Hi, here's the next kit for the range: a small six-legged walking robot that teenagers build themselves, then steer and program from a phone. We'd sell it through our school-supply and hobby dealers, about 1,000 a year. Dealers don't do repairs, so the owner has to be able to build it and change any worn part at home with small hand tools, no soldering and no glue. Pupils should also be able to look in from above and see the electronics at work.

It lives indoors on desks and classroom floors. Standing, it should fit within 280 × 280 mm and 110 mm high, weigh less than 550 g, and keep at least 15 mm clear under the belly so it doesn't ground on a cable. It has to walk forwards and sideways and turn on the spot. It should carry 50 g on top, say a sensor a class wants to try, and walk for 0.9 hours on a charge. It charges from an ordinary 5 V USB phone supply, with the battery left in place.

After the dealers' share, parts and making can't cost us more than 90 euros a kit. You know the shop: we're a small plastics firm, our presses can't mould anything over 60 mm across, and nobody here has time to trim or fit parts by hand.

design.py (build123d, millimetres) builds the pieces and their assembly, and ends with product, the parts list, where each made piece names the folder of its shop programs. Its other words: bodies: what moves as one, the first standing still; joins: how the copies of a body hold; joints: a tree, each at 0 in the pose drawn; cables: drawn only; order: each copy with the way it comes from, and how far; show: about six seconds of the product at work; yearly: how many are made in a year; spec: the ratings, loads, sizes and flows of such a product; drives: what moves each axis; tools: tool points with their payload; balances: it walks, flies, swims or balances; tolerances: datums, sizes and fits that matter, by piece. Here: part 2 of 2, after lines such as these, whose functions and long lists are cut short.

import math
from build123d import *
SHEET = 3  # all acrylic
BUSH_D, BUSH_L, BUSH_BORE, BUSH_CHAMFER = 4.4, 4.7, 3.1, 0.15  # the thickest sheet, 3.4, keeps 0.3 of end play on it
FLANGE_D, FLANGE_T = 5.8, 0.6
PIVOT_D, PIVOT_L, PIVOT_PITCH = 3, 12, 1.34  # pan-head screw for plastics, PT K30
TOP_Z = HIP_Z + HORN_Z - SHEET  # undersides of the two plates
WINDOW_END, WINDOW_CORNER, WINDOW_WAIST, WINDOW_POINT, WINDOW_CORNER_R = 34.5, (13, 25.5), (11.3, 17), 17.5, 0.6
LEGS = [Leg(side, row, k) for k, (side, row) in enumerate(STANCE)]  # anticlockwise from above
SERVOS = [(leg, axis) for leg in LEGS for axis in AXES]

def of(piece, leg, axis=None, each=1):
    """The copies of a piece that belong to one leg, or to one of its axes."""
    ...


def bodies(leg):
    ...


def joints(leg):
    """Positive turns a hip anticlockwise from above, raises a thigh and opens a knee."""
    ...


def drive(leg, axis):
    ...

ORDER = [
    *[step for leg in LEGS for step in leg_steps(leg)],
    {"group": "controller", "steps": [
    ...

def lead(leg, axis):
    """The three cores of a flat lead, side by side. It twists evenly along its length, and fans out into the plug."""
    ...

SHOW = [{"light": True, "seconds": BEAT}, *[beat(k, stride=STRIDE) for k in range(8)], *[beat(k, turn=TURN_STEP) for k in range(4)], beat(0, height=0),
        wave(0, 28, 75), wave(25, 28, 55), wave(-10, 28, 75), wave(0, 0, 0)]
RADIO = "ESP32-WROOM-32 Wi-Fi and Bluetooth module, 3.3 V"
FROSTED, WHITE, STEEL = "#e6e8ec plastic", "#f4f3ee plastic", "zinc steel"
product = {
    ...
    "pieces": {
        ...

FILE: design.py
        "Ear nut": {"bought": "ISO4032 M2", "finish": STEEL},
        "Post screw": {"bought": "raised countersunk screw ISO 7047 M2x8, cross recess", "finish": STEEL, "material": "cold-heading steel C10C", "grams": 0.2,
                       "threads": [{"male": True, "d": 2, "pitch": 0.4, "from": [0, 0, -1.2], "to": [0, 0, -8]}]},
        "Pivot screw": {"bought": "thread-forming screw for plastics 3 x 12, pan head, cross recess", "finish": STEEL, "material": "cold-heading steel C10C", "grams": 0.7,
                        "threads": [{"male": True, "d": PIVOT_D, "pitch": -PIVOT_PITCH, "from": [0, 0, 0], "to": [0, 0, -PIVOT_L]}]},
        "Spacer screw": {"bought": "ISO7045 M3x10", "finish": STEEL},
        "Servo header": {"bought": "straight pin header 1 x 3, 2.54 pitch, 3 A", "finish": "black plastic", "material": "PBT-GF30 V0", "grams": 0.2},
        "Servo plug": {"bought": "3-way JR servo plug, 3 A, with the servo's lead", "finish": "black plastic", "material": "PA6", "grams": 2},
        "Radio module": {"bought": RADIO, "finish": "black plastic", "material": "FR4", "grams": 1.4},
        "Radio shield": {"bought": RADIO, "finish": "nickel", "material": "nickel silver", "grams": 0.8},
        "Cell holder": {"bought": "polarised 18650 cell holder with 20 A leaf contacts, solder pins and snap pegs", "finish": "black plastic", "material": "PA6", "grams": 8},
        "Battery cell": {"bought": "18650 lithium-ion battery 3.7 V 2.2 Ah, 20 A, with protection circuit", "finish": "black plastic", "grams": 46}},
    "bodies": {"body": ["Top plate-1", "Bottom plate-1"], **{name: parts for leg in LEGS for name, parts in bodies(leg).items()}},
    "joins": [*[[*of("Foot cap", leg), *of("Shin", leg), "snap"] for leg in LEGS],
              *[[*of("Servo header", leg, axis), "Controller board-1", "solder"] for leg, axis in SERVOS],
              *[[*of("Servo plug", leg, axis), *of("Servo header", leg, axis), "press"] for leg, axis in SERVOS],  # pushed on by hand, held by sprung contacts
              ["Radio module-1", "Controller board-1", "solder"], ["Cell holder-1", "Controller board-1", "solder"], ["Cell holder-1", "Controller board-1", "snap"], ["Battery cell-1", "Cell holder-1", "snap"]],
    "joints": [joint for leg in LEGS for joint in joints(leg)],
    "drives": [drive(leg, axis) for leg, axis in SERVOS],
    "tools": [{"on": "Top plate-1", "at": [0, -(WINDOW_END + 10), TOP_Z + SHEET], "payload_kg": 0.05}],
    "balances": True,
    # Supplies, all on the controller board:
    #   cell       3.7 V, 2.2 A in a walk, 19 A peak: protected 20 A 18650, 20 A fuse, two MOSFETs that close softly, and a shunt for the servos' current.
    #              The slide switch cuts servos and logic; the ESP32 reads the cell's voltage and that current, and can cut the servos alone
    #   5 V legs   six rails of 3 A: each leg has its own TPS61022 step-up, which carries its three servos at stall and limits a short to 0.7 A.
    #              A diode from the cell, behind a PTC that trips at 3 A, feeds the rail at switch-on and trips the PTC of a shorted lead
    #   auxiliary  3.7 V, 1.5 A: a PTC that trips at 3 A guards all thin copper on the cell, to the charger and to the logic's MOSFET
    #   USB        5 V, 1.5 A: micro-B socket to the logic and to the TP4056 charger (0.6 A), which a thermistor on the board, beside the cell, stops
    #   logic      4.6 V, 0.6 A: through diodes from USB or from a seventh TPS61022, which no servo loads; it feeds the six WS2812B
    #   3.3 V      0.5 A: AP7361C, from the logic supply, for the ESP32 with its three touch pads, the USB bridge and the two PCA9685
    # Each servo holds its own bridge and potentiometer, and takes 0.67 A at its rated torque and 1 A stalled. A flat 26 AWG lead (ground, 5 V, pulse) runs
    # from it to a 3 A plug on its own header, behind its own PTC, which holds 0.75 A and trips at 1.5 A. Plus is the middle pin and the pulse has 220 ohms
    # in its line, so a reversed plug does no harm. One PCA9685 gives the pulses for the left legs, the other for the right.
    # A walk with the payload asks up to 0.82 A of one rail and 3.4 A of all six. The cell keeps 5 V up to 7 A: three legs at rated torque and three in the air.
    # No single cell gives the 90 W of 18 stalled servos: from 15 A of the cell on, the six rails fall back together, at worst to 3.3 V and 0.115 N m a servo,
    # so that the cell doesn't trip and the logic stays up.
    "cables": [core for leg, axis in SERVOS for core in lead(leg, axis)],
    "order": ORDER,
    "show": SHOW,
    "tolerances": {"Pivot bush": {"general": "ISO 2768-mK", "datums": [[0, FLANGE_D / 2 - 0.3, 0], [0, BUSH_D / 2, BUSH_L / 2]],
                                  "features": [{"at": [0, BUSH_D / 2, BUSH_L / 2], "size": "h9", "ra": 0.8}, {"at": [0, BUSH_BORE / 2 + 0.2, BUSH_L], "place": 0.05}]}},
    "spec": {"grams": 480, "volts": 3.7, "watts": 7, "run_hours": 0.9},
}
